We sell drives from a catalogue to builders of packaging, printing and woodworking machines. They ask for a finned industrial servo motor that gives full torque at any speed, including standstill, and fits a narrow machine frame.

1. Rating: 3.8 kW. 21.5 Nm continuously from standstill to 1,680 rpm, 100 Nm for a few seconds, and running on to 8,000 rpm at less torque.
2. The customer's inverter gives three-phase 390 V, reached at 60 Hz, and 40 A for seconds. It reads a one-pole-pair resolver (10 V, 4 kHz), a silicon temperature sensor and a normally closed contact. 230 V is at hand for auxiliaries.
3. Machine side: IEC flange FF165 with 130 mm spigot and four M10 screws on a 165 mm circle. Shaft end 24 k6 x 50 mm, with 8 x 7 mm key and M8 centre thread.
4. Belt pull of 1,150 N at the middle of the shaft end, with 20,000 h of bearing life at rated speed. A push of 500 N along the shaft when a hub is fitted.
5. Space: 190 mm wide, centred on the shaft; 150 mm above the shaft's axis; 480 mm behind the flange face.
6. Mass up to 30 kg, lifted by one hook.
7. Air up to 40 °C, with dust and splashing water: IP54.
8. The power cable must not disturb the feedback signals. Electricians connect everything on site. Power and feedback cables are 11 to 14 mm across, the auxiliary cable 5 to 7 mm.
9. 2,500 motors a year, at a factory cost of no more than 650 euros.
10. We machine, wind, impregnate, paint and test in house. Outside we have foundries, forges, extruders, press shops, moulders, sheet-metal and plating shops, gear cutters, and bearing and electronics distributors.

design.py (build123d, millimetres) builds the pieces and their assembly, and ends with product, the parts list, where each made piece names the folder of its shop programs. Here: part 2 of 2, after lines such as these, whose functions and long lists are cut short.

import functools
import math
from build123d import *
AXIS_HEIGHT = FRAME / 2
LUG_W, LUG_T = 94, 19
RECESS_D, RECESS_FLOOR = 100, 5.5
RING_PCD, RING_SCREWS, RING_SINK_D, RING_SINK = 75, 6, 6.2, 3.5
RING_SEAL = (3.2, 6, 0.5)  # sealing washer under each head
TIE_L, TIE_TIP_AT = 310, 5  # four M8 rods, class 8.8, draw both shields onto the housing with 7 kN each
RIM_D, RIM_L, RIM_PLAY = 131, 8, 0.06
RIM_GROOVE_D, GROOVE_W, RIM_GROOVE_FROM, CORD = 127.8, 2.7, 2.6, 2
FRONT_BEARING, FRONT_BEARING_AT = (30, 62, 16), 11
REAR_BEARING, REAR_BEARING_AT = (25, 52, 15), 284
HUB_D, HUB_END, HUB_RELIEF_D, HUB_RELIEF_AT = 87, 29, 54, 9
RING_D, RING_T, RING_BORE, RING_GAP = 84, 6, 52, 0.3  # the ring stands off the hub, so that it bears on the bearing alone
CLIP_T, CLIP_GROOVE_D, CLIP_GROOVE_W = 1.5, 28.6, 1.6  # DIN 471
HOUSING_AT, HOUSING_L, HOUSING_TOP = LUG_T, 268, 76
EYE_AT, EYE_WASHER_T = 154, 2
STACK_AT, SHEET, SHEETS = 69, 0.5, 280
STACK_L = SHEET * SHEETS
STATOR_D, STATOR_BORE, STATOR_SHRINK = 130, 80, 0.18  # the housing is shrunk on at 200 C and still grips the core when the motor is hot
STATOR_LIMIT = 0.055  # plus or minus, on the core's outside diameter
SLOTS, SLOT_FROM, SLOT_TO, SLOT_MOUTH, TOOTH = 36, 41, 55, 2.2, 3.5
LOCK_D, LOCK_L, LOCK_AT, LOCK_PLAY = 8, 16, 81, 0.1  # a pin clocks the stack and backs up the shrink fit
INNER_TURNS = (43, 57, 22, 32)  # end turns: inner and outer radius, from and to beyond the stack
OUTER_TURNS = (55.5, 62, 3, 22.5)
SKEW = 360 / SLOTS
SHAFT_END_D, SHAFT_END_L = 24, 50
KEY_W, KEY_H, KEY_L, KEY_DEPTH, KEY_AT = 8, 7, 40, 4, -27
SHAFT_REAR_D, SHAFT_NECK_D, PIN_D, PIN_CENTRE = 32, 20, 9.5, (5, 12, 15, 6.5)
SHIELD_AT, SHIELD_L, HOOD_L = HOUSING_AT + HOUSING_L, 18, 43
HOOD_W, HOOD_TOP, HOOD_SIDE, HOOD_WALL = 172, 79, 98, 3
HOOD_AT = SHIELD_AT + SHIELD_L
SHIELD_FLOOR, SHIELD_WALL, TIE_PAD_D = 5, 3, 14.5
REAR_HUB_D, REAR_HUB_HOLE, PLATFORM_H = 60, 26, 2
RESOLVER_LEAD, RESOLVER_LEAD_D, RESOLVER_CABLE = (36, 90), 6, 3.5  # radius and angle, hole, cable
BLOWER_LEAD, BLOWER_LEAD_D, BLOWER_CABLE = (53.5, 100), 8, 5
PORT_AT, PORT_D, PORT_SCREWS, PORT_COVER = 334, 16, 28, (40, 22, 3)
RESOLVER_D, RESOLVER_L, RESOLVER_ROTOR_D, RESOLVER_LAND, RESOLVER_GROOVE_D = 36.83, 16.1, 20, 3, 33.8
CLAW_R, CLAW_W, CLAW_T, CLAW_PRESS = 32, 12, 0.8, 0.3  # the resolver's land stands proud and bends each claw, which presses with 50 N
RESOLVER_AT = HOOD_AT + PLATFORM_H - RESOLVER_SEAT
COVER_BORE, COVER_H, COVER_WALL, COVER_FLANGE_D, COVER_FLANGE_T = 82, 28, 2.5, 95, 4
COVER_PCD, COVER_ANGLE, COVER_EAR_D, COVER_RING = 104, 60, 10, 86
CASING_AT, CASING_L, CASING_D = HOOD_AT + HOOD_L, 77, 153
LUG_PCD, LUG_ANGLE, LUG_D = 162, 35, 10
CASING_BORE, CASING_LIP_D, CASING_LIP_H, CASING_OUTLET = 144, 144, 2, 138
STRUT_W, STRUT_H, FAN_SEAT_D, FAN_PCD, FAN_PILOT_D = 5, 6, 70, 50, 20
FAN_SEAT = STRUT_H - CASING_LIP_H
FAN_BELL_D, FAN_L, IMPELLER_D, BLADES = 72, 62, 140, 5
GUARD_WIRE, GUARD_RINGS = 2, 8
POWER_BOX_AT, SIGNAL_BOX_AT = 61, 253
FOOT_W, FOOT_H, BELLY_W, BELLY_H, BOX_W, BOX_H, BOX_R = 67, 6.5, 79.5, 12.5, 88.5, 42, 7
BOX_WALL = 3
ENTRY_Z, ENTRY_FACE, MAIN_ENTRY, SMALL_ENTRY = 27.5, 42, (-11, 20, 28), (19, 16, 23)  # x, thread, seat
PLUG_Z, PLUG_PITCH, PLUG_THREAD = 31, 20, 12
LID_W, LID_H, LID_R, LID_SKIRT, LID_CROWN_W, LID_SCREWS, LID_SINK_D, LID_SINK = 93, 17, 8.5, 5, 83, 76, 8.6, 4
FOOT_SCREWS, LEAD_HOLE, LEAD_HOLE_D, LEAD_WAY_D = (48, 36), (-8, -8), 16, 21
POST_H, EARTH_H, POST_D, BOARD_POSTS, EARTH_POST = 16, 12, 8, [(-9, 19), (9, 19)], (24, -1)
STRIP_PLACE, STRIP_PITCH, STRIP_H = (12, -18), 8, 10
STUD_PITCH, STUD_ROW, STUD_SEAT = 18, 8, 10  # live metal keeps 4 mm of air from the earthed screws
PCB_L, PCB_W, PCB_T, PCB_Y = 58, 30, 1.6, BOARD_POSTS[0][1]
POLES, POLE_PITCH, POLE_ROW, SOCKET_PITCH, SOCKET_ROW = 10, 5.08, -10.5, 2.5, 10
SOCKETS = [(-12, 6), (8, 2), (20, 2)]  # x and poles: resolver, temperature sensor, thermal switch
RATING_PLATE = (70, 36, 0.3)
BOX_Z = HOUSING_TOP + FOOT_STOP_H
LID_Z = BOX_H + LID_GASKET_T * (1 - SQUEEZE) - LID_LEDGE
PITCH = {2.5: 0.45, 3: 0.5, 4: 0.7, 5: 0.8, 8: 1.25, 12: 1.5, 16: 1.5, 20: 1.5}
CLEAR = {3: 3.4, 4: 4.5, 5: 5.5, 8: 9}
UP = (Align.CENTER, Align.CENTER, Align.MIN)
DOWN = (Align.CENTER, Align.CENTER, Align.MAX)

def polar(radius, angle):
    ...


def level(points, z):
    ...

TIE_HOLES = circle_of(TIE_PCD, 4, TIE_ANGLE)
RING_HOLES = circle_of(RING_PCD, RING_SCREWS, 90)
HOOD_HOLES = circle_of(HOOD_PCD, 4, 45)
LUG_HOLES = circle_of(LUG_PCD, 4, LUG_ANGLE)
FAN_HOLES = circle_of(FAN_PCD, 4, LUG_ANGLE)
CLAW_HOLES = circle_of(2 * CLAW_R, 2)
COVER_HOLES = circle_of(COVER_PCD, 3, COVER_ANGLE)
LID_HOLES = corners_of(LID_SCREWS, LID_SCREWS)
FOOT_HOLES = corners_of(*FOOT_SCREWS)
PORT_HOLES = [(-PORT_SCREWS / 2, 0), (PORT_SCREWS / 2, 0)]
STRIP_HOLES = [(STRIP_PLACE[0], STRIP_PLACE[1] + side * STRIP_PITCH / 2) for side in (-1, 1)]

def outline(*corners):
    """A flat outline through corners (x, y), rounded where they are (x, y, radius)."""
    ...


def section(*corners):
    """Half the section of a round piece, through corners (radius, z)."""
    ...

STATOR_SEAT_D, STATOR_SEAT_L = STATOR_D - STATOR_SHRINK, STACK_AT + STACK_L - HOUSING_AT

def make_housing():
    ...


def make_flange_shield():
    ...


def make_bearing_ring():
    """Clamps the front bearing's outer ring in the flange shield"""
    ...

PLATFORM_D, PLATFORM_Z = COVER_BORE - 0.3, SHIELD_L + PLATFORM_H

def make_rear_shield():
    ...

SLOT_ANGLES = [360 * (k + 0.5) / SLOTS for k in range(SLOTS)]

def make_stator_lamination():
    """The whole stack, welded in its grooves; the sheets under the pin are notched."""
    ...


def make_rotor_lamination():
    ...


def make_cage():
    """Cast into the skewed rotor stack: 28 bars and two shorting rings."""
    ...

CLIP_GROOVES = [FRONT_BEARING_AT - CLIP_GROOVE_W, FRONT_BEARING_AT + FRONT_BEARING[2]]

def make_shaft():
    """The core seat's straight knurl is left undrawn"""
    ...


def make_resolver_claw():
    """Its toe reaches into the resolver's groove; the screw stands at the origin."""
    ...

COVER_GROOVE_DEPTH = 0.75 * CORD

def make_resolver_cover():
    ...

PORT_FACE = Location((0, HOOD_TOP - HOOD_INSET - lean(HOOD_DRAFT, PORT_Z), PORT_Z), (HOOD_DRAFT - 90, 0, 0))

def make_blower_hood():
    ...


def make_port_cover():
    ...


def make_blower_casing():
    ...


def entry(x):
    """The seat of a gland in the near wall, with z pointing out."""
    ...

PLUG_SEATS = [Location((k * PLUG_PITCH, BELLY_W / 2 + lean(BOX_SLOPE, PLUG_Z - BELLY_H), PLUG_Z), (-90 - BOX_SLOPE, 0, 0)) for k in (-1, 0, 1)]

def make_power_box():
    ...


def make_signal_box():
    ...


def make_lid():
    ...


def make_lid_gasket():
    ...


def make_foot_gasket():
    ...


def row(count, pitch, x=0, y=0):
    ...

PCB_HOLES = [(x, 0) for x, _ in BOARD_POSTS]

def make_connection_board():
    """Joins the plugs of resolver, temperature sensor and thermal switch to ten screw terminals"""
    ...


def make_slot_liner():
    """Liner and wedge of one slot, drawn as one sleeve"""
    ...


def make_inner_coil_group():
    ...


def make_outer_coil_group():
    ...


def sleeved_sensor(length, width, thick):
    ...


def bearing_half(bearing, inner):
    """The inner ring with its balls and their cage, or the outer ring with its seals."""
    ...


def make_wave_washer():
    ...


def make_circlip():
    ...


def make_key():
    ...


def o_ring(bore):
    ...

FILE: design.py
# ---------------------------------------------------------------- resolver and fan


def make_resolver_stator():
    r, root, bore = RESOLVER_D / 2, RESOLVER_GROOVE_D / 2, RESOLVER_ROTOR_D / 2 + 0.3
    groove = RESOLVER_LAND + 1.7
    with BuildPart() as stator:
        revolve(section((bore, 0), (r - 0.3, 0), (r, 0.3), (r, RESOLVER_LAND), (root, RESOLVER_LAND), (root, groove), (r, groove), (r, RESOLVER_L, 0.5), (bore, RESOLVER_L)), Axis.Z)
    return stator.part


def sleeve(bore, outside, length):
    with BuildPart() as ring:
        Cylinder(outside / 2, length, align=UP)
        Hole(bore / 2)
    return ring.part


DISC_HIGH, DISC_FREE = 0.6, 0.75


def make_disc_spring():
    """DIN 2093 A 10, drawn at its free height; the screw's head presses it down."""
    with BuildPart() as disc:
        revolve(section((5, 0), (5, 0.5), (2.6, DISC_FREE), (2.6, DISC_FREE - 0.5)), Axis.Z)
    return disc.part


FAN_FLANGE_T, FAN_CORE_D, FAN_CORE_L = 10, 62, 48


def make_fan_stator():
    pilot = FAN_PILOT_D / 2 - 0.1
    with BuildPart() as stator:
        revolve(section((0, -3), (pilot, -3), (pilot, 0), (FAN_SEAT_D / 2 - 1, 0), (FAN_SEAT_D / 2 - 1, FAN_FLANGE_T), (FAN_CORE_D / 2, FAN_FLANGE_T), (FAN_CORE_D / 2, FAN_CORE_L, 4), (4.02, FAN_CORE_L), (4.02, 12), (0, 12)), Axis.Z)
        with Locations(*FAN_HOLES):
            Cylinder(4 / 2, 9, align=UP, mode=Mode.SUBTRACT)
    return stator.part


def make_fan_impeller():
    """The external rotor with its shaft and five twisted blades."""
    bell, mouth, middle = FAN_BELL_D / 2, FAN_FLANGE_T + 1, 35
    with BuildPart() as blade:
        for radius, chord, pitch in ((bell - 3, 38, 48), (53, 50, 35), (IMPELLER_D / 2 + 1, 62, 27)):
            with BuildSketch(Plane.YZ.offset(radius)):
                with Locations((0, middle)):
                    Rectangle(chord, 1.4, rotation=pitch)
        loft()
        Cylinder(IMPELLER_D / 2, 2 * FAN_L, mode=Mode.INTERSECT)
    with BuildPart() as impeller:
        with PolarLocations(0, BLADES):
            add(blade.part)
        revolve(section((0, mouth), (bell, mouth), (bell, FAN_L, 9), (0, FAN_L)), Axis.Z)
        revolve(section((4, 13), (4, FAN_CORE_L), (8, FAN_CORE_L), (8, FAN_L - 4), (FAN_CORE_D / 2 + 0.5, FAN_L - 4, 5), (FAN_CORE_D / 2 + 0.5, mouth), (0, mouth), (0, 13)), Axis.Z, mode=Mode.SUBTRACT)
    return impeller.part


def make_inlet_guard():
    """Wire rings, welded to four spokes with flat eyes."""
    wire, outer = GUARD_WIRE / 2, (CASING_D - GUARD_WIRE) / 2
    with BuildPart() as guard:
        with BuildSketch():
            with PolarLocations(LUG_PCD / 4, 4, LUG_ANGLE):
                Rectangle(LUG_PCD / 2, 3)
            with Locations(*LUG_HOLES):
                Circle(LUG_D / 2)
                Circle(CLEAR[4] / 2, mode=Mode.SUBTRACT)
            Circle(9)
        extrude(amount=1.5)
        with Locations((0, 0, wire + 0.3)):
            for k in range(GUARD_RINGS):
                Torus(outer - 8.5 * k, wire)
    return guard.part


# ---------------------------------------------------------------- glands, plugs and terminals


def hexagon(flats, height, z=0):
    with BuildPart() as nut:
        corner, c = flats * 0.578, flats * 0.04
        revolve(section((0, z), (corner, z), (corner, z + height - c), (corner - 1.7 * c, z + height), (0, z + height)), Axis.Z)
        with BuildSketch(Plane.XY.offset(z)):
            RegularPolygon(flats / 2, 6, major_radius=False)
        extrude(amount=height, mode=Mode.INTERSECT)
    return nut.part


GLAND_THREAD_L, PLUG_THREAD_L = 6, 6


def make_brass_gland():
    """Hexagon base, barrel, and a pressure screw with a rounded mouth; a dust disc at the barrel's foot shuts it until the cable is fitted"""
    r = MAIN_ENTRY[1] / 2
    with BuildPart() as gland:
        add(hexagon(24, 4.5))
        add(hexagon(23, 3.5, 18.5))
        revolve(section((0, -GLAND_THREAD_L), (r - 0.7, -GLAND_THREAD_L), (r, 0.7 - GLAND_THREAD_L), (r, 1), (11.5, 1), (11.5, 17.5), (10.3, 17.5), (10.3, 19), (11.2, 19), (11.2, 26, 1.2), (0, 26)), Axis.Z)
        revolve(section((0, -7), (7.5, -7), (7.5, 2), (0, 2)), Axis.Z, mode=Mode.SUBTRACT)
        revolve(section((0, 3), (7.5, 3), (7.5, 23), (9.2, 26), (0, 26)), Axis.Z, mode=Mode.SUBTRACT)
    return gland.part


def make_nylon_gland():
    """A dust disc shuts it until the cable is fitted."""
    r = SMALL_ENTRY[1] / 2
    with BuildPart() as gland:
        add(hexagon(19, 4.5))
        add(hexagon(19, 9, 6.5))
        revolve(section((0, -GLAND_THREAD_L), (r - 0.7, -GLAND_THREAD_L), (r, 0.7 - GLAND_THREAD_L), (r, 7), (9.3, 7), (9.3, 23, 4), (0, 23)), Axis.Z)
        revolve(section((0, -7), (4, -7), (4, 20), (0, 20)), Axis.Z, mode=Mode.SUBTRACT)
        revolve(section((0, 21), (4, 21), (4, 22), (4.8, 22), (4.8, 23), (0, 23)), Axis.Z, mode=Mode.SUBTRACT)
    return gland.part


def make_blanking_plug():
    r = PLUG_THREAD / 2
    with BuildPart() as plug:
        revolve(section((0, -PLUG_THREAD_L), (r - 0.7, -PLUG_THREAD_L), (r, 0.7 - PLUG_THREAD_L), (r, 0), (8, 0), (8, 2.5, 0.8), (0, 2.5)), Axis.Z)
        with Locations((0, 0, 2.5)):
            Box(9, 1.4, 3, mode=Mode.SUBTRACT)
    return plug.part


def grommet(hole, bore, outside, panel):
    """The panel's outer face lies on z = 0."""
    r, lip = outside / 2, 1.8
    with BuildPart() as ring:
        revolve(section((bore / 2, lip, 0.5), (r, lip, 0.7), (r, 0), (hole / 2, 0), (hole / 2, -panel), (r, -panel), (r, -panel - lip, 0.7), (bore / 2, -panel - lip, 0.5)), Axis.Z)
    return ring.part


BOARD_SCREW_SEAT, STUD_L = 4, 11


def make_terminal_board():
    """Moulded block with barriers between its three studs"""
    with BuildPart() as board:
        with BuildSketch():
            with Locations((0, STUD_ROW / 2)):
                RectangleRounded(3 * STUD_PITCH, 22, 3)
        extrude(amount=STUD_SEAT - 2)
        with Locations(*row(3, STUD_PITCH, y=STUD_ROW)):
            Cylinder(5, STUD_SEAT, align=UP)
            with Locations((0, 0, 3)):
                Cylinder(4 / 2, STUD_SEAT, align=UP, mode=Mode.SUBTRACT)
        with Locations(*PCB_HOLES):
            with Locations((0, STUD_ROW + 1.5)):
                Box(2, 10, STUD_SEAT + STUD_L, align=UP)
            Hole(CLEAR[4] / 2)
            with Locations((0, 0, BOARD_SCREW_SEAT)):
                Cylinder(3.7, STUD_SEAT, align=UP, mode=Mode.SUBTRACT)
    return board.part


def make_terminal_stud():
    with BuildPart() as stud:
        with Locations((0, 0, 3)):
            Cylinder(4 / 2, STUD_SEAT + STUD_L - 3, align=UP)
        chamfer(stud.edges().sort_by(Axis.Z)[-1], 0.5)
    return stud.part


LUG_SHEET, CRIMP_D, CRIMP_END = 0.8, 4, 13


def make_cable_lug():
    """Crimp ring terminal M4; the lead leaves along x."""
    with BuildPart() as lug:
        with BuildSketch():
            Circle(8.5 / 2)
            with Locations((4, 0)):
                Rectangle(8, 3.4)
            Circle(4.3 / 2, mode=Mode.SUBTRACT)
        extrude(amount=LUG_SHEET)
        with BuildSketch(Plane.YZ.offset(7)):
            with Locations((0, CRIMP_D / 2 + 0.1)):
                Circle(CRIMP_D / 2)
                Circle(CRIMP_D / 2 - LUG_SHEET, mode=Mode.SUBTRACT)
        extrude(amount=CRIMP_END - 7)
    return lug.part


STRIP_W, STRIP_WIRE_Z, STRIP_SEAT = 16.5, 3.4, 6.4


def make_terminal_strip():
    """Three poles along x; wires enter from both sides."""
    with BuildPart() as strip:
        Box(3 * STRIP_PITCH - 3, 5.1, STRIP_SEAT, align=UP)
        with Locations(*row(3, STRIP_PITCH)):
            Box(STRIP_PITCH - 1, STRIP_W, STRIP_SEAT, align=UP)
            with Locations((0, -4.2), (0, 4.2)):
                Cylinder(3.05, 13, align=UP)
            with Locations((0, -4.2, 9), (0, 4.2, 9)):
                Cylinder(2.2, 4, align=UP, mode=Mode.SUBTRACT)
            with Locations(Location((0, 0, STRIP_WIRE_Z), (90, 0, 0))):
                Cylinder(1.4, STRIP_W, mode=Mode.SUBTRACT)
        with Locations(*row(2, STRIP_PITCH)):
            Hole(2.7 / 2)
    return strip.part


def make_terminal_block():
    """Screw terminals on solder pins; wires enter from -y."""
    with BuildPart() as block:
        extrude(Plane.YZ * outline((-4, 0), (3.6, 0), (3.6, 6.4), (3.2, 10), (-2.6, 10), (-4, 6.4)), amount=POLES * POLE_PITCH / 2, both=True)
        with Locations(*row(POLES, POLE_PITCH)):
            Cylinder(0.5, 3.8, align=DOWN)
            with Locations((0, -4, 2)):
                Box(3, 12, 3.2, align=UP, mode=Mode.SUBTRACT)
            with Locations((0, 0, 8.2)):
                Cylinder(1.9, 2, align=UP, mode=Mode.SUBTRACT)
                Box(3.4, 0.6, 1.6, mode=Mode.SUBTRACT)
    return block.part


SOCKET_FLOOR, PLUG_H = 2, 7.8


def plug_outline(poles, play=0):
    """A 2.5 mm plug's body, with the rib that keys it."""
    with BuildSketch() as flat:
        Rectangle(poles * SOCKET_PITCH + 0.7 + 2 * play, 4 + 2 * play)
        with Locations((-poles * SOCKET_PITCH / 2 + 1, -2.4)):
            Rectangle(1 + 2 * play, 1.2)
    return flat.sketch


def board_socket(poles):
    with BuildPart() as socket:
        Box(poles * SOCKET_PITCH + 2.4, 5.75, 7, align=UP)
        extrude(Plane.XY.offset(SOCKET_FLOOR) * plug_outline(poles, 0.03), amount=7, mode=Mode.SUBTRACT)
        with Locations(*row(poles, SOCKET_PITCH)):
            Box(0.64, 0.64, 3.4, align=DOWN)
    return socket.part


def lead_plug(poles):
    with BuildPart() as plug:
        extrude(plug_outline(poles), amount=PLUG_H)
        with Locations(*level(row(poles, SOCKET_PITCH), PLUG_H)):
            Box(1.8, 2.4, 3, mode=Mode.SUBTRACT)
    return plug.part


# ---------------------------------------------------------------- fasteners and small parts


def make_eye_bolt():
    """DIN 580 M8."""
    with BuildPart() as bolt:
        revolve(section((0, -13), (3.3, -13), (4, -12.3), (4, 0), (10, 0), (10, 3), (7, 6.5), (0, 6.5)), Axis.Z)
        with Locations(Location((0, 0, 18.5), (90, 0, 0))):
            Torus(14, 4)
    return bolt.part


def make_rating_plate():
    with BuildPart() as plate:
        with BuildSketch():
            RectangleRounded(*RATING_PLATE[:2], 1.5)
        extrude(amount=RATING_PLATE[2])
    return plate.part


CAP_HEAD = {3: (5.5, 2.5), 4: (7, 3), 5: (8.5, 4), 8: (13, 6)}  # ISO 4762: head and key
PAN_HEAD = {2.5: (5, 2.1), 4: (8, 3.1)}  # ISO 7045: head and its height


def shank(size, length):
    c = min(0.12 * size, 0.6)
    return [(0, -length), (size / 2 - c, -length), (size / 2, c - length), (size / 2, 0)]


def cap_screw(size, length):
    head, key = CAP_HEAD[size]
    with BuildPart() as screw:
        revolve(section(*shank(size, length), (head / 2, 0), (head / 2, 0.9 * size), (0.45 * head, size), (0, size)), Axis.Z)
        with BuildSketch(Plane.XY.offset(size)):
            RegularPolygon(key / 2, 6, major_radius=False)
        extrude(amount=-0.55 * size, mode=Mode.SUBTRACT)
    return screw.part


def pan_screw(size, length):
    head, high = PAN_HEAD[size]
    with BuildPart() as screw:
        revolve(section(*shank(size, length), (head / 2, 0), (head / 2, high, 0.55 * high), (0, high)), Axis.Z)
        with Locations((0, 0, high)):
            Box(0.5 * head, 0.2 * size, high, mode=Mode.SUBTRACT)
            Box(0.2 * size, 0.5 * head, high, mode=Mode.SUBTRACT)
    return screw.part


def make_stator_pin():
    with BuildPart() as pin:
        Cylinder(LOCK_D / 2, LOCK_L, align=UP)
        chamfer(pin.edges().filter_by(GeomType.CIRCLE), 0.8)
    return pin.part


def make_tie_rod():
    with BuildPart() as rod:
        Cylinder(8 / 2, TIE_L, align=DOWN)
        chamfer(rod.edges().filter_by(GeomType.CIRCLE), 0.6)
    return rod.part


def make_flange_nut():
    """DIN 6923 M8."""
    with BuildPart() as nut:
        add(hexagon(13, 8))
        revolve(section((0, 0), (17.9 / 2, 0), (17.9 / 2, 1.2), (6.4, 2.2), (0, 2.2)), Axis.Z)
        Hole(8 / 2)
    return nut.part


def make_nut():
    """ISO 4032 M4."""
    with BuildPart() as nut:
        add(hexagon(7, 3.2))
        Hole(4 / 2)
    return nut.part


# ---------------------------------------------------------------- places

AXIS = Location(Plane(origin=(0, 0, AXIS_HEIGHT), x_dir=(0, 1, 0), z_dir=(1, 0, 0)))
FLIP = Rot(180, 0, 0)
POWER_BOX, SIGNAL_BOX = BOXES = [Pos(station, 0, AXIS_HEIGHT + BOX_Z) for station in (POWER_BOX_AT, SIGNAL_BOX_AT)]
WINDING_ANGLE = 100  # three phases meet under the lead way
PCB = SIGNAL_BOX * Pos(0, PCB_Y, POST_H)
TERMINALS = POWER_BOX * Pos(0, PCB_Y, POST_H)
STUDS = [TERMINALS * Pos(x, y) for x, y in row(3, STUD_PITCH, y=STUD_ROW)]
SENSOR_AT, SENSOR, SWITCH = STACK_AT + STACK_L + INNER_TURNS[3], (10, 4, 2.5), (12, 7, 4)
SENSOR_PLACE, SWITCH_PLACE = (-4.5, 50), (-11.5, 48.7)
WASHER_T, RESOLVER_WASHER_T = 0.8, 1


def at(station, across=(0, 0), turn=0):
    """A place on or beside the shaft's axis, with z to the rear."""
    return AXIS * Location((*across, station), (0, 0, turn))


def spot(station, y, z):
    return Vector(station, y, AXIS_HEIGHT + z)


def within(place, x, y, z):
    return (place * Pos(x, y, z)).position


def lead(d, colour, *corners):
    """A lead through corners, each rounded to 3.2 diameters."""
    ways = [(b - a).normalized() for a, b in zip(corners, corners[1:])]
    points = [(corners[0], ways[0])]
    for corner, before, after in zip(corners[1:], ways, ways[1:]):
        back = max(3.2 * d * math.tan(math.radians(before.get_angle(after) / 2)), 0.5)
        points += [(corner - before * back, before), (corner + after * back, after)]
    return along(d, colour, points + [(corners[-1], ways[-1])])


def along(d, colour, points):
    return {"d": d, "finish": f"{colour} plastic", "through": [["frame", [round(v, 2) for v in p], [round(v, 3) for v in way]] for p, way in points]}


def link(side, start, end):
    """A sleeved link, laced along the front (-1) or rear (1) end turns from an inner coil group to an outer one."""
    core_end, (_, inner_r, near, far), (outer_from, outer_to, _, outer_end) = STACK_AT + STACK_L * (side > 0), INNER_TURNS, OUTER_TURNS
    stops = [((near + far) / 2, inner_r + 0.9)] * 6 + [(outer_end + 0.9, (outer_from + outer_to) / 2 + 0.5)]
    angles = [WINDING_ANGLE + start + (end - start) * k / 6 for k in range(7)]
    return along(2, "white", [(spot(core_end + side * z, *polar(r, a)), Vector(0, *polar(1, a + math.copysign(90, end - start)))) for (z, r), a in zip(stops, angles)])


def power_leads():
    crimp, high = PCB_Y + STUD_ROW - CRIMP_END + 2, POST_H + STUD_SEAT + CRIMP_D / 2
    box, (x, y) = functools.partial(within, POWER_BOX), LEAD_HOLE
    return [
        lead(3.4, "black", spot(STACK_AT - INNER_TURNS[2] - 4, y, INNER_TURNS[1] - 1), box(x - 3.5, y, -4), box(x - 3.5, y, 8), box(-STUD_PITCH, y, high), box(-STUD_PITCH, crimp, high)),
        lead(3.4, "blue", box(x + 2.5, y + 3, OUTER_TURNS[1] - BOX_Z - 0.5), box(x + 2.5, y + 3, 8), box(0, y + 1, high), box(0, crimp, high)),
        lead(3.4, "red", box(x + 3, y - 5, OUTER_TURNS[1] - BOX_Z - 1.5), box(x + 2, y - 3.3, -4), box(x + 2, y - 3.3, high), box(STUD_PITCH, y - 3.3, high), box(STUD_PITCH, crimp, high)),
    ]


def signal_leads():
    box, (x, y) = functools.partial(within, SIGNAL_BOX), LEAD_HOLE
    plug_y, plug_z = PCB_Y + SOCKET_ROW, POST_H + PCB_T + SOCKET_FLOOR + PLUG_H
    radius, exit_at = RESOLVER_LEAD[0], RESOLVER_AT + RESOLVER_L - 2
    leads = [lead(RESOLVER_CABLE, "grey", spot(exit_at, 0, RESOLVER_D / 2), spot(exit_at, 0, radius), spot(SHIELD_AT, 0, radius), spot(SIGNAL_BOX_AT + x + 1.5, y + 3.2, radius),
                  box(x + 1.5, y + 3.2, 46), box(SOCKETS[0][0], plug_y, 46), box(SOCKETS[0][0], plug_y, plug_z))]
    for (across, up), (length, _, thick), (socket, _), rise, high, colours in (
            (SENSOR_PLACE, SENSOR, SOCKETS[1], (-3, 2.5), 34, ("yellow", "green")), (SWITCH_PLACE, SWITCH, SOCKETS[2], (-3.8, -1), 38, ("white", "white"))):
        for side, colour in zip((-1, 1), colours):
            rx, ry, pin = x + rise[0], y + rise[1] - 0.7 * side, socket + side * SOCKET_PITCH / 2
            leads.append(lead(1.2, colour, spot(SENSOR_AT + thick / 2, across - side, up + length / 2), box(rx, ry, -6), box(rx, ry, high + side),
                              box(rx, PCB_Y, high + side), box(pin, plug_y, high + side), box(pin, plug_y, plug_z)))
    return leads


def blower_leads():
    """A sheathed cable, which fills its grommet; its three cores part inside the housing."""
    box, (x, y) = functools.partial(within, SIGNAL_BOX), LEAD_HOLE
    wire, mouth, earth = STRIP_H + STRIP_WIRE_Z, STRIP_PLACE[0] - STRIP_W / 2 + 3, EARTH_H + CRIMP_D / 2
    near, far = STRIP_PLACE[1] + STRIP_PITCH, STRIP_PLACE[1] - STRIP_PITCH
    cores = [
        ("brown", (0, -1.1), (1.8, -3.5), [box(x + 1.8, y - 3.5, wire), box(mouth - 5, near, wire), box(mouth, near, wire)]),
        ("blue", (-1, 0.6), (-0.5, -4), [box(x - 0.5, y - 4, wire), box(x - 0.5, far, wire), box(mouth, far, wire)]),
        ("yellow-green", (1, 0.6), (3.8, -1.2), [box(x + 3.8, y - 1.2, earth), box(4, EARTH_POST[1], earth), box(EARTH_POST[0] - CRIMP_END + 2, EARTH_POST[1], earth)]),
    ]
    way, motor, stripped = polar(*BLOWER_LEAD), CASING_AT + FAN_SEAT + FAN_FLANGE_T / 2, SHIELD_AT - 15
    leads = [lead(BLOWER_CABLE, "black", spot(motor, *polar(FAN_SEAT_D / 2 - 1, BLOWER_LEAD[1])), spot(motor, *way), spot(stripped, *way))]
    for colour, (dy, dz), rise, end in cores:
        start = (way[0] + dy, way[1] + dz)
        leads.append(lead(1.6, colour, spot(stripped, *start), spot(stripped - 6, *start), spot(SIGNAL_BOX_AT + x + rise[0], y + rise[1], start[1]), *end))
    return leads


def copies(name, count, first=1):
    return [f"{name}-{k}" for k in range(first, first + count)]


def put(names, way=None, travel=30, **more):
    step = {"put": names if isinstance(names, list) else [names], **more}
    return {**step, "from": way, "travel": travel} if way else step


def thread(male, size, start, end):
    return {"male": male, "d": size, "pitch": PITCH[size], "from": list(start), "to": list(end)}


def made(folder, material, finish):
    return {"folder": folder, "material": material, "finish": finish}


def bought(name, material, finish, grams, **more):
    return {"bought": name, "material": material, "finish": finish, "grams": grams, **more}


if __name__ == "__main__":
    rotor_lamination, slot_liner = make_rotor_lamination(), make_slot_liner()
    inner_coils, outer_coils = make_inner_coil_group(), make_outer_coil_group()
    circlip, claw, rim_ring, lid, lid_gasket, foot_gasket = make_circlip(), make_resolver_claw(), o_ring((RIM_D + RIM_GROOVE_D) / 2 - CORD), make_lid(), make_lid_gasket(), make_foot_gasket()
    brass_gland, plug, lead_grommet = make_brass_gland(), make_blanking_plug(), grommet(LEAD_HOLE_D, 12, 20, BOX_WALL)
    stud, lug, nut, washer, eye_washer = make_terminal_stud(), make_cable_lug(), make_nut(), sleeve(4.3, 9, WASHER_T), sleeve(8.4, 20, EYE_WASHER_T)
    sensor_socket, sensor_plug = board_socket(2), lead_plug(2)
    m3x25, m4x8, m4x10, m4x12, m4x20, m5x55 = (cap_screw(*size) for size in ((3, 25), (4, 8), (4, 10), (4, 12), (4, 20), (5, 55)))
    tie_rod, tie_nut, ring_seal, ring_heads = make_tie_rod(), make_flange_nut(), sleeve(*RING_SEAL), RECESS_FLOOR + RING_SINK - RING_SEAL[2]
    pan_m4x8, pan_m4x10, pan_m2_5x12 = pan_screw(4, 8), pan_screw(4, 10), pan_screw(2.5, 12)

    port, earth_posts = at(HOOD_AT) * PORT_FACE, [box * Pos(*EARTH_POST, EARTH_H) for box in BOXES]
    rim_middle, resolver_end, platform = RIM_GROOVE_FROM + GROOVE_W / 2, RESOLVER_AT + RESOLVER_L, SHIELD_AT + PLATFORM_Z

    assembly = Compound(children=[
        at(HOUSING_AT) * make_housing(),  # Housing-1
        at(0) * make_flange_shield(),  # Flange shield-1
        at(SHIELD_AT) * make_rear_shield(),  # Rear shield-1
        *[at(station) * rim_ring for station in (HOUSING_AT + rim_middle, SHIELD_AT - rim_middle)],  # Shield O-ring
        *[at(TIE_TIP_AT + TIE_L, hole) * tie_rod for hole in TIE_HOLES],  # Tie rod
        *[at(HOOD_AT, hole) * tie_nut for hole in TIE_HOLES],  # Tie nut
        at(STACK_AT) * make_stator_lamination(),  # Stator lamination-1
        Pos(spot(LOCK_AT, 0, HOUSING_TOP - LOCK_L)) * make_stator_pin(),  # Stator pin-1
        *[at(STACK_AT, turn=angle) * slot_liner for angle in SLOT_ANGLES],  # Slot liner
        *[at(STACK_AT, turn=WINDING_ANGLE + 120 * k) * inner_coils for k in range(3)],  # Inner coil group
        *[at(STACK_AT, turn=WINDING_ANGLE + 120 * k + 60) * outer_coils for k in range(3)],  # Outer coil group
        at(SENSOR_AT, SENSOR_PLACE) * sleeved_sensor(*SENSOR),  # Temperature sensor-1
        at(SENSOR_AT, SWITCH_PLACE) * sleeved_sensor(*SWITCH),  # Thermal switch-1
        at(0) * make_shaft(),  # Shaft-1
        Pos(KEY_AT, 0, AXIS_HEIGHT + SHAFT_END_D / 2 - KEY_DEPTH) * make_key(),  # Key-1
        *[at(STACK_AT + k * SHEET, turn=SKEW * (k + 0.5) / SHEETS) * rotor_lamination for k in range(SHEETS)],  # Rotor lamination
        at(STACK_AT) * make_cage(),  # Cage-1
        at(FRONT_BEARING_AT) * bearing_half(FRONT_BEARING, True),  # Front bearing inner ring-1
        at(FRONT_BEARING_AT) * bearing_half(FRONT_BEARING, False),  # Front bearing outer ring-1
        *[at(station) * circlip for station in (FRONT_BEARING_AT - CLIP_T, CLIP_GROOVES[1])],  # Circlip
        at(HUB_END + RING_GAP) * make_bearing_ring(),  # Bearing ring-1
        *[at(ring_heads, hole) * ring_seal for hole in RING_HOLES],  # Sealing washer
        *[at(ring_heads, hole) * FLIP * m3x25 for hole in RING_HOLES],  # Ring screw
        at(REAR_BEARING_AT) * bearing_half(REAR_BEARING, True),  # Rear bearing inner ring-1
        at(REAR_BEARING_AT) * bearing_half(REAR_BEARING, False),  # Rear bearing outer ring-1
        at(REAR_BEARING_AT + REAR_BEARING[2]) * make_wave_washer(),  # Wave washer-1
        at(RESOLVER_AT) * make_resolver_stator(),  # Resolver stator-1
        at(RESOLVER_AT) * sleeve(PIN_D + 0.02, RESOLVER_ROTOR_D, RESOLVER_L),  # Resolver rotor-1
        at(resolver_end) * sleeve(5.3, 15, RESOLVER_WASHER_T),  # Resolver washer-1
        at(resolver_end + RESOLVER_WASHER_T) * make_disc_spring(),  # Disc spring-1
        at(resolver_end + RESOLVER_WASHER_T + DISC_HIGH) * cap_screw(5, 12),  # Resolver screw-1
        *[at(platform, hole, 180 * k) * claw for k, hole in enumerate(CLAW_HOLES)],  # Resolver claw
        *[at(platform + CLAW_T, hole) * m4x8 for hole in CLAW_HOLES],  # Claw screw
        at(HOOD_AT + COVER_GROOVE_DEPTH / 2) * o_ring(COVER_RING),  # Cover O-ring-1
        at(HOOD_AT) * make_resolver_cover(),  # Resolver cover-1
        *[at(HOOD_AT + COVER_FLANGE_T, hole) * m4x12 for hole in COVER_HOLES],  # Cover screw
        at(HOOD_AT, polar(*BLOWER_LEAD)) * grommet(BLOWER_LEAD_D, BLOWER_CABLE, 11, SHIELD_WALL),  # Blower grommet-1
        at(platform, polar(*RESOLVER_LEAD)) * grommet(RESOLVER_LEAD_D, RESOLVER_CABLE, 8.5, SHIELD_WALL + PLATFORM_H),  # Resolver grommet-1
        at(HOOD_AT) * make_blower_hood(),  # Blower hood-1
        *[at(CASING_AT, hole) * m5x55 for hole in HOOD_HOLES],  # Hood screw
        port * make_port_cover(),  # Port cover-1
        *[port * Pos(*hole, PORT_COVER[2]) * pan_m4x8 for hole in PORT_HOLES],  # Port screw
        at(CASING_AT) * make_blower_casing(),  # Blower casing-1
        *[at(CASING_AT - HOOD_WALL, hole) * FLIP * m4x12 for hole in LUG_HOLES],  # Casing screw
        at(CASING_AT + FAN_SEAT) * make_fan_stator(),  # Fan motor-1
        at(CASING_AT + FAN_SEAT) * make_fan_impeller(),  # Fan impeller-1
        *[at(CASING_AT - CASING_LIP_H, hole) * FLIP * m4x12 for hole in FAN_HOLES],  # Fan screw
        at(CASING_AT + CASING_L) * make_inlet_guard(),  # Inlet guard-1
        *[at(CASING_AT + CASING_L + 1.5, hole) * pan_m4x10 for hole in LUG_HOLES],  # Guard screw
        *[box * Pos(0, 0, HOUSING_TOP - BOX_Z) * foot_gasket for box in BOXES],  # Foot gasket
        POWER_BOX * make_power_box(),  # Power box-1
        SIGNAL_BOX * make_signal_box(),  # Signal box-1
        *[box * Pos(*hole, BOX_WALL) * m4x10 for box in BOXES for hole in FOOT_HOLES],  # Box screw
        *[box * Pos(*LEAD_HOLE, BOX_WALL) * lead_grommet for box in BOXES],  # Lead grommet
        *[box * entry(MAIN_ENTRY[0]) * Rot(0, 0, 15) * brass_gland for box in BOXES],  # Brass gland
        SIGNAL_BOX * entry(SMALL_ENTRY[0]) * make_nylon_gland(),  # Nylon gland-1
        *[SIGNAL_BOX * seat * plug for seat in PLUG_SEATS],  # Blanking plug
        TERMINALS * make_terminal_board(),  # Terminal board-1
        *[place * stud for place in STUDS],  # Terminal stud
        *[TERMINALS * Pos(*hole, BOARD_SCREW_SEAT) * m4x10 for hole in PCB_HOLES],  # Terminal board screw
        *[place * Pos(0, 0, STUD_SEAT) * Rot(0, 0, -90) * lug for place in STUDS],  # Phase lug
        *[place * Pos(0, 0, STUD_SEAT + LUG_SHEET) * washer for place in STUDS],  # Terminal washer
        *[place * Pos(0, 0, STUD_SEAT + LUG_SHEET + WASHER_T) * nut for place in STUDS],  # Terminal nut
        earth_posts[1] * Rot(0, 0, 180) * lug,  # Earth lug-1
        earth_posts[0] * washer,  # Earth seat washer-1
        *[place * Pos(0, 0, LUG_SHEET) * washer for place in earth_posts],  # Earth washer
        *[place * Pos(0, 0, LUG_SHEET + WASHER_T) * pan_m4x8 for place in earth_posts],  # Earth screw
        PCB * make_connection_board(),  # Connection board-1
        PCB * Pos(0, POLE_ROW, PCB_T) * make_terminal_block(),  # Terminal block-1
        PCB * Pos(SOCKETS[0][0], SOCKET_ROW, PCB_T) * board_socket(SOCKETS[0][1]),  # Resolver socket-1
        PCB * Pos(SOCKETS[0][0], SOCKET_ROW, PCB_T + SOCKET_FLOOR) * lead_plug(SOCKETS[0][1]),  # Resolver plug-1
        *[PCB * Pos(x, SOCKET_ROW, PCB_T) * sensor_socket for x, _ in SOCKETS[1:]],  # Sensor socket
        *[PCB * Pos(x, SOCKET_ROW, PCB_T + SOCKET_FLOOR) * sensor_plug for x, _ in SOCKETS[1:]],  # Sensor plug
        *[PCB * Pos(*hole, PCB_T) * m4x8 for hole in PCB_HOLES],  # Board screw
        SIGNAL_BOX * Pos(*STRIP_PLACE, STRIP_H) * Rot(0, 0, 90) * make_terminal_strip(),  # Terminal strip-1
        *[SIGNAL_BOX * Pos(*hole, STRIP_H + STRIP_SEAT) * pan_m2_5x12 for hole in STRIP_HOLES],  # Strip screw
        *[box * Pos(0, 0, BOX_H) * lid_gasket for box in BOXES],  # Lid gasket
        *[box * Pos(0, 0, LID_Z) * lid for box in BOXES],  # Lid
        *[box * Pos(*hole, LID_Z + LID_H - LID_SINK) * m4x20 for box in BOXES for hole in LID_HOLES],  # Lid screw
        POWER_BOX * Pos(0, 0, LID_Z + LID_H) * make_rating_plate(),  # Rating plate-1
        *[Pos(spot(EYE_AT, 0, HOUSING_TOP + k * EYE_WASHER_T)) * eye_washer for k in range(2)],  # Eye washer
        Pos(spot(EYE_AT, 0, HOUSING_TOP + 2 * EYE_WASHER_T)) * make_eye_bolt(),  # Eye bolt-1
    ])

    FRONT, REAR, ABOVE, NEAR = [-1, 0, 0], [1, 0, 0], [0, 0, 1], [0, -1, 0]
    PAINT, DIE_CAST = "#38393b paint", "aluminium A380"
    FAN = "external-rotor fan motor 230 V 40 W, IP54, shaded pole, with thermal cut-out, 2700 rpm, with axial impeller 140"
    RESOLVER = "frameless resolver size 15, 1 pole pair, 10 V 4 kHz, ratio 0.3"
    WIRE = "winding of enamelled copper wire 1.1 mm, class H, 3 coils of 29 turns, 390 V 9.1 A"
    TERMINAL_BOARD = "motor terminal board, 3 studs M4, 690 V 40 A"
    BEARING_6206, BEARING_6205 = "deep-groove ball bearing 6206-2RZ C3, 30 x 62 x 16, 12000 rpm", "deep-groove ball bearing 6205-2RZ C3, 25 x 52 x 15, 14000 rpm"
    rotor_sheets = copies("Rotor lamination", SHEETS)
    coil_groups = copies("Outer coil group", 3) + copies("Inner coil group", 3)
    port_way, plug_way = (list(Plane(place).z_dir) for place in (port, PLUG_SEATS[0]))

    product = {
        "name": "Asynchronous servo motor 3.8 kW with resolver and blower",
        "yearly": 2500,
        "pieces": {
            "Housing": made("housing", "aluminium 6063-T6", PAINT),
            # Face and spigot are bare; the flange's edges are painted black with the finished motor
            "Flange shield": {**made("flange_shield", "aluminium A356", "aluminium"), "threads": [thread(False, 8, (*hole, 0), (*hole, LUG_T)) for hole in TIE_HOLES]},
            "Rear shield": made("rear_shield", DIE_CAST, PAINT),
            "Bearing ring": made("bearing_ring", "free-cutting steel 11SMnPb30", "zinc steel"),
            "Shaft": made("shaft", "steel C45", "bright steel"),
            "Stator lamination": made("stator_lamination", "electrical steel M400-50A", "steel"),
            "Rotor lamination": made("rotor_lamination", "electrical steel M400-50A", "steel"),
            "Cage": made("cage", "aluminium 99.7%", "aluminium"),  # conducts twice as well as A380
            "Resolver claw": {**made("resolver_claw", "stainless spring steel 301", "stainless steel"), "flexible": True},
            "Resolver cover": made("resolver_cover", DIE_CAST, "aluminium"),
            "Blower hood": made("blower_hood", DIE_CAST, PAINT),
            "Port cover": made("port_cover", "aluminium 5052-H32", PAINT),
            "Blower casing": made("blower_casing", DIE_CAST, PAINT),
            "Power box": made("power_box", DIE_CAST, PAINT),
            "Signal box": made("signal_box", DIE_CAST, PAINT),
            "Lid": made("lid", DIE_CAST, PAINT),
            "Lid gasket": made("lid_gasket", "rubber NBR", "black rubber"),
            "Foot gasket": made("foot_gasket", "rubber NBR", "black rubber"),
            "Connection board": made("connection_board", "FR4", "green plastic"),
            "Slot liner": bought("slot liner and wedge, aramid paper 0.3 mm, class H", "aramid paper", "#e9e2c8 plastic", 1.4),
            # The wire is bought and wound here; each group is one solid, without its phase insulation, lacing and resin
            "Inner coil group": bought(WIRE, "copper", "copper", 440),
            "Outer coil group": bought(WIRE, "copper", "copper", 440),
            "Temperature sensor": bought("silicon temperature sensor KTY83-110, 1 mA, sleeved, 175 C", "glass", "white plastic", 0.5),
            "Thermal switch": bought("winding thermal switch, opens at 150 C, 250 V 2.5 A, sleeved", "steel", "#d9a23a plastic", 2),
            "Front bearing inner ring": bought(BEARING_6206, "bearing steel 100Cr6", "bright steel", 100),
            "Front bearing outer ring": bought(BEARING_6206, "bearing steel 100Cr6", "bright steel", 100),
            "Rear bearing inner ring": bought(BEARING_6205, "bearing steel 100Cr6", "bright steel", 62),
            "Rear bearing outer ring": bought(BEARING_6205, "bearing steel 100Cr6", "bright steel", 66),
            "Wave washer": bought("wave spring washer for bearing 6205, 51.6 x 43.5 x 0.6, free height 4.8, 100 N", "spring steel", "bright steel", 2.9, flexible=True),
            "Circlip": bought("shaft circlip DIN 471 30 x 1.5, groove 28.6 x 1.6", "spring steel", "blackened steel", 3.2, flexible=True),
            "Key": bought("parallel key DIN6885 A 8 x 7 x 40, steel C45", "steel C45", "bright steel", 17),
            "Shield O-ring": {"bought": "ORING 127x2"},
            "Cover O-ring": {"bought": "ORING 86x2"},
            "Resolver stator": bought(RESOLVER, "steel", "stainless steel", 65),
            "Resolver rotor": bought(RESOLVER, "steel", "copper", 25),
            "Resolver washer": bought("large or penny washer ISO7093 M5, 15 x 1, zinc steel", "steel", "zinc steel", 1.2),
            "Disc spring": bought("disc spring DIN 2093 A, 10 x 5.2 x 0.5, 325 N", "spring steel", "blackened steel", 0.2, flexible=True),
            "Fan motor": bought(FAN, "steel", "aluminium", 520, threads=[thread(False, 4, (*hole, 0), (*hole, 9)) for hole in FAN_HOLES]),
            "Fan impeller": bought(FAN, "steel", "black paint", 300),
            "Inlet guard": bought("wire finger guard for a 150 mm fan, holes on a 162 circle", "steel", "black paint", 70),
            "Blower grommet": bought("silicone grommet for an 8 mm hole, 8 x 5, 3 mm panel", "silicone", "black rubber", 0.5, flexible=True),
            "Resolver grommet": bought("silicone grommet for a 6 mm hole, 6 x 3.5, 5 mm panel", "silicone", "black rubber", 0.3, flexible=True),
            "Lead grommet": bought("silicone grommet for a 16 mm hole, 16 x 12, 3 mm panel", "silicone", "black rubber", 1.3, flexible=True),
            "Brass gland": bought("brass cable gland M20 x 1.5 with pressure screw, cable 10 to 15 mm, IP54", "brass", "#b9ad94 nickel", 50, threads=[thread(True, 20, (0, 0, 0), (0, 0, -GLAND_THREAD_L))]),
            "Nylon gland": bought("cable gland M16 x 1.5, cable 4.5 to 8 mm, nylon, IP68", "PA6", "#a9aaa6 plastic", 7, threads=[thread(True, 16, (0, 0, 0), (0, 0, -GLAND_THREAD_L))]),
            "Blanking plug": bought("blanking plug M12 x 1.5, nylon, IP54", "PA6", "#38393b plastic", 1.2, threads=[thread(True, 12, (0, 0, 0), (0, 0, -PLUG_THREAD_L))]),
            "Terminal board": bought(TERMINAL_BOARD, "bakelite", "#d8cfb4 plastic", 15),
            "Terminal stud": bought(TERMINAL_BOARD, "brass", "brass", 2, threads=[thread(True, 4, (0, 0, STUD_SEAT), (0, 0, STUD_SEAT + STUD_L))]),
            "Phase lug": bought("crimp ring terminal M4, bare, 1.5-2.5 mm2", "copper", "tin", 0.8),
            "Earth lug": bought("crimp ring terminal M4, bare, 0.5-1.5 mm2", "copper", "tin", 0.8),
            "Terminal strip": bought("terminal strip, 3 poles, 2.5 mm2, 450 V, 24 A", "PA6", "white plastic", 6.6),
            "Terminal block": bought("terminal block, 10 poles, pcb 5.08 mm, 2.5 mm2, 300 V, 10 A", "PA6", "green plastic", 8.8),
            "Resolver socket": bought("keyed board socket XH, 6 poles, 2.5 mm, 3 A", "PA6", "white plastic", 0.7),
            "Resolver plug": bought("keyed crimp plug XH, 6 poles, 2.5 mm, 3 A", "PA6", "white plastic", 0.5),
            "Sensor socket": bought("keyed board socket XH, 2 poles, 2.5 mm, 3 A", "PA6", "white plastic", 0.3),
            "Sensor plug": bought("keyed crimp plug XH, 2 poles, 2.5 mm, 3 A", "PA6", "white plastic", 0.2),
            "Rating plate": bought("self-adhesive rating plate 70 x 36", "aluminium", "aluminium", 2),
            "Eye bolt": bought("eye bolt DIN580 M8, 140 kg, steel C15E", "forged steel C15E", PAINT, 47, threads=[thread(True, 8, (0, 0, -13), (0, 0, 0))]),
            "Sealing washer": bought("flat sealing ring 3.2 x 6 x 0.5, soft aluminium, for M3", "aluminium", "aluminium", 0.03),
            "Eye washer": bought("washer 8.4 x 20 x 2", "steel", PAINT, 4),
            "Stator pin": {"bought": f"ISO2338 {LOCK_D}x{LOCK_L}"},
            "Tie rod": {"bought": f"ROD M8x{TIE_L}"},
            "Tie nut": bought("serrated flange nut M8, class 8, zinc plated, DIN 6923", "steel", "zinc steel", 7, threads=[thread(False, 8, (0, 0, 0), (0, 0, 8))]),
            "Ring screw": {"bought": "ISO4762 M3x25", "finish": "zinc steel"},
            "Resolver screw": {"bought": "ISO4762 M5x12"},
            "Hood screw": {"bought": "ISO4762 M5x55"},
            "Lid screw": {"bought": "ISO4762 M4x20", "finish": "blackened steel"},
            **{name: {"bought": "ISO4762 M4x10"} for name in ("Box screw", "Terminal board screw")},
            **{name: {"bought": "ISO4762 M4x8"} for name in ("Claw screw", "Board screw")},
            **{name: {"bought": "ISO4762 M4x12"} for name in ("Cover screw", "Casing screw", "Fan screw")},
            "Guard screw": {"bought": "ISO7045 M4x10", "finish": "blackened steel"},
            "Port screw": {"bought": "ISO7045 M4x8", "finish": "blackened steel"},
            "Strip screw": {"bought": "ISO7045 M2.5x12"},
            "Earth screw": {"bought": "ISO7045 M4x8", "finish": "brass"},
            **{name: {"bought": "ISO7089 M4", "finish": "brass"} for name in ("Earth seat washer", "Earth washer", "Terminal washer")},
            "Terminal nut": {"bought": "ISO4032 M4", "finish": "brass"},
        },
        "bodies": {
            "frame": ["Housing-1"],
            "rotor": ["Shaft-1", "Key-1", "Cage-1", *rotor_sheets, "Front bearing inner ring-1", "Rear bearing inner ring-1", *copies("Circlip", 2),
                      "Resolver rotor-1", "Resolver washer-1", "Disc spring-1", "Resolver screw-1"],
            "impeller": ["Fan impeller-1"],
        },
        "joins": [
            ["Stator lamination-1", "Housing-1", "press"],  # shrunk on over the stack's whole length
            *[[sheet, "Shaft-1", "press"] for sheet in rotor_sheets],
            *[["Cage-1", sheet, "overmould"] for sheet in rotor_sheets],
            *[[liner, "Stator lamination-1", "glue"] for liner in copies("Slot liner", SLOTS)],
            *[[f"{plane} coil group-{k + 1}", f"Slot liner-{(round((WINDING_ANGLE + 120 * k + shift) * SLOTS / 360) + 3) % SLOTS + 1}", "glue"] for plane, shift in (("Inner", 0), ("Outer", 60)) for k in range(3)],
            ["Temperature sensor-1", "Inner coil group-1", "glue"],
            ["Thermal switch-1", "Inner coil group-1", "glue"],
            ["Front bearing inner ring-1", "Shaft-1", "press"],
            ["Rear bearing inner ring-1", "Shaft-1", "press"],
            ["Key-1", "Shaft-1", "press"],
            *[[part, "Connection board-1", "solder"] for part in ("Terminal block-1", "Resolver socket-1", *copies("Sensor socket", 2))],
            # The plugs push in past a friction detent and pull out by hand
            *[[f"{kind} plug-{k}", f"{kind} socket-{k}", "press"] for kind, k in (("Resolver", 1), ("Sensor", 1), ("Sensor", 2))],
            ["Rating plate-1", "Lid-1", "glue"],
            # Locking adhesive on the tie rods and on the ring, resolver, claw and fan screws has no join of its own,
            # nor has the sealant on the eye bolt's thread
        ],
        "joints": [
            {"name": "shaft", "type": "hinge", "on": "frame", "moves": "rotor", "at": list(spot(FRONT_BEARING_AT, 0, 0)), "axis": REAR},
            {"name": "blower", "type": "hinge", "on": "frame", "moves": "impeller", "at": list(spot(CASING_AT + FAN_SEAT + FAN_CORE_L, 0, 0)), "axis": REAR},
        ],
        "drives": [
            {"joint": "shaft", "by": ["Inner coil group-1", "Cage-1"], "rated": 21.5, "peak": 100, "speed": 1680 * 6, "brake": False},
            {"joint": "blower", "by": ["Fan motor-1", "Fan impeller-1"], "rated": 0.04, "peak": 0.06, "speed": 2700 * 6, "brake": False},
        ],
        "tools": [{"on": "Shaft-1", "at": list(spot(-SHAFT_END_L / 2, 0, 0)), "payload_kg": 117}],
        # Supplies; the inverter stands in its cabinet, so all leads end at the terminals:
        #   Power, from the inverter: 3 x 390 V, 9.1 A, 40 A for seconds. Front gland, studs U V W, 2.5 mm2 leads to the winding; earth screw.
        #   Resolver, from the inverter's feedback input: 10 V 4 kHz, 50 mA. Rear brass gland, terminals 1 to 6, board, six-core lead.
        #   Temperature sensor, 1 mA, on terminals 7 and 8; thermal switch, 24 V 10 mA, on 9 and 10. Either trips the inverter.
        #   Blower, from the mains through its own fuse: 230 V, 0.25 A. Nylon gland, terminal strip and earth screw, a 3 x 0.5 mm2 cable.
        #   The supply cables are the user's: they seal and are gripped in the glands, and their earth cores go under the earth screws.
        #   Earth posts, box screw seats and threads are masked from the paint, so four screws bond each box to the housing
        #   There is no brake. The stop button acts on the inverter's safe torque off, which cuts the power rail.
        "cables": [
            *power_leads(),
            *[link(1, 50 + 120 * k, 135 + 120 * k) for k in range(3)],  # each phase's two groups in series
            *[link(-1, start, 180) for start in (120, 240)],  # star point
            *signal_leads(),
            *blower_leads(),
        ],
        "order": [
            put("Housing-1"),
            {"group": "stator", "steps": [
                put("Stator lamination-1"),
                put(copies("Slot liner", SLOTS), REAR, 150),
                *[put(coils, in_place="wound") for coils in coil_groups],  # wound on formers and drawn in through the slots' mouths
                put(["Temperature sensor-1", "Thermal switch-1"], REAR, 10),
            ]},
            put("@stator", FRONT, 230),  # with the housing at 200 C
            put("Stator pin-1", ABOVE, 20),
            {"group": "rear shield", "steps": [put("Rear shield-1"), put("Shield O-ring-2", FRONT, 15), put(["Blower grommet-1", "Resolver grommet-1"], REAR, 15), put("Wave washer-1", FRONT, 25)]},
            put("@rear shield", REAR, 30),
            {"group": "rotor", "steps": [
                put("Shaft-1"),
                # The cage has no way in: it is cast into the stack
                {"group": "core", "steps": [put(rotor_sheets[0]), *[put(sheet, REAR, 2) for sheet in rotor_sheets[1:]], put("Cage-1", REAR, 1)]},
                put("@core", REAR, 270),
                put(["Rear bearing inner ring-1", "Rear bearing outer ring-1"], REAR, 45),
                put("Circlip-2", FRONT, 90),
                put("Bearing ring-1", FRONT, 95),
                put(["Front bearing inner ring-1", "Front bearing outer ring-1"], FRONT, 90),
                put("Circlip-1", FRONT, 70),
                {"group": "flange", "steps": [put("Flange shield-1"), put("Shield O-ring-1", REAR, 15)]},
                put("@flange", FRONT, 90),
                put(copies("Sealing washer", RING_SCREWS), FRONT, 15),
                put(copies("Ring screw", RING_SCREWS), FRONT, 40),
            ]},
            put("@rotor", FRONT, 320),
            put(copies("Tie rod", 4), REAR, 320),
            put(copies("Tie nut", 4), REAR, 20),
            put(["Resolver stator-1", "Resolver rotor-1"], REAR),
            *[put(name, REAR, 20) for name in ("Resolver washer-1", "Disc spring-1", "Resolver screw-1")],
            *[put(f"Resolver claw-{k + 1}", path=[[0, 2 * side, 0], [25, 0, 0]]) for k, side in enumerate((1, -1))],
            put(copies("Claw screw", 2), REAR),
            {"group": "cover", "steps": [put("Resolver cover-1"), put("Cover O-ring-1", FRONT, 10)]},
            put("@cover", REAR),
            put(copies("Cover screw", 3), REAR, 40),
            {"group": "blower", "steps": [
                put("Blower casing-1"),
                put(["Fan motor-1", "Fan impeller-1"], REAR, 85),
                put(copies("Fan screw", 4), FRONT, 20),
                put("Inlet guard-1", REAR, 15),
                put(copies("Guard screw", 4), REAR, 20),
                put("Blower hood-1", FRONT, 20),
                put(copies("Casing screw", 4), FRONT, 60),
                put("Port cover-1", port_way, 15),
                put(copies("Port screw", 2), port_way, 15),
            ]},
            put("@blower", REAR, 45),
            put(copies("Hood screw", 4), REAR, 140),
            put(copies("Foot gasket", 2), ABOVE),
            {"group": "power box", "steps": [put("Power box-1"), put("Lead grommet-1", ABOVE, 50), put("Brass gland-1", NEAR, 15)]},
            put("@power box", ABOVE),
            {"group": "signal box", "steps": [put("Signal box-1"), put("Lead grommet-2", ABOVE, 50), put("Brass gland-2", NEAR, 15), put("Nylon gland-1", NEAR, 15), put(copies("Blanking plug", 3), plug_way, 15)]},
            put("@signal box", ABOVE),
            put(copies("Box screw", 8), ABOVE, 60),
            put(["Terminal board-1", *copies("Terminal stud", 3)], ABOVE, 40),
            put(copies("Terminal board screw", 2), ABOVE, 45),
            put([*copies("Phase lug", 3), "Earth lug-1", "Earth seat washer-1"], ABOVE, 40),
            put([*copies("Terminal washer", 3), *copies("Earth washer", 2)], ABOVE, 40),
            put([*copies("Terminal nut", 3), *copies("Earth screw", 2)], ABOVE, 45),
            {"group": "board", "steps": [put("Connection board-1"), put(["Terminal block-1", "Resolver socket-1", *copies("Sensor socket", 2)], ABOVE, 10)]},
            put("@board", ABOVE, 40),
            put("Terminal strip-1", ABOVE, 40),
            put([*copies("Board screw", 2), *copies("Strip screw", 2)], ABOVE, 45),
            put(["Resolver plug-1", *copies("Sensor plug", 2)], ABOVE),
            put(copies("Lid gasket", 2), ABOVE),
            put(copies("Lid", 2), ABOVE),
            put(copies("Lid screw", 8), ABOVE),
            put("Rating plate-1", ABOVE, 10),
            *[put(name, ABOVE) for name in (*copies("Eye washer", 2), "Eye bolt-1")],
            put("Key-1", ABOVE, 15),
        ],
        "show": [
            {"move": {"shaft": 90, "blower": 720}, "seconds": 1},
            {"move": {"shaft": 180, "blower": 1440}, "seconds": 1},
            {"move": {"shaft": -180, "blower": 2520}, "seconds": 1.5},
            {"move": {"shaft": 1080, "blower": 4320}, "seconds": 2.5},
        ],
        "stands": False,
        "mounted": ["Flange shield-1"],
        # Both diameters of the stator's shrink fit are held evenly about their drawn sizes
        "tolerances": {
            "Housing": {"features": [{"at": [STATOR_SEAT_D / 2, 0, STATOR_SEAT_L - STACK_L / 2], "size": "JS7"}]},
            "Stator lamination": {"features": [{"at": [0, -STATOR_D / 2, STACK_L / 2], "size": [-STATOR_LIMIT, STATOR_LIMIT]}]},
        },
        "spec": {
            "grams": 25500,
            "volts": 390,
            "watts": 3800,
            "ip": 54,
            "mates": [["Flange shield-1", "PCD 165"]],
            "loads": [{"on": "Shaft-1", "newtons": 1150, "way": [0, 0, -1], "at": list(spot(-SHAFT_END_L / 2, 0, 0))}, {"joint": "shaft", "newton_metres": 100}],
        },
    }
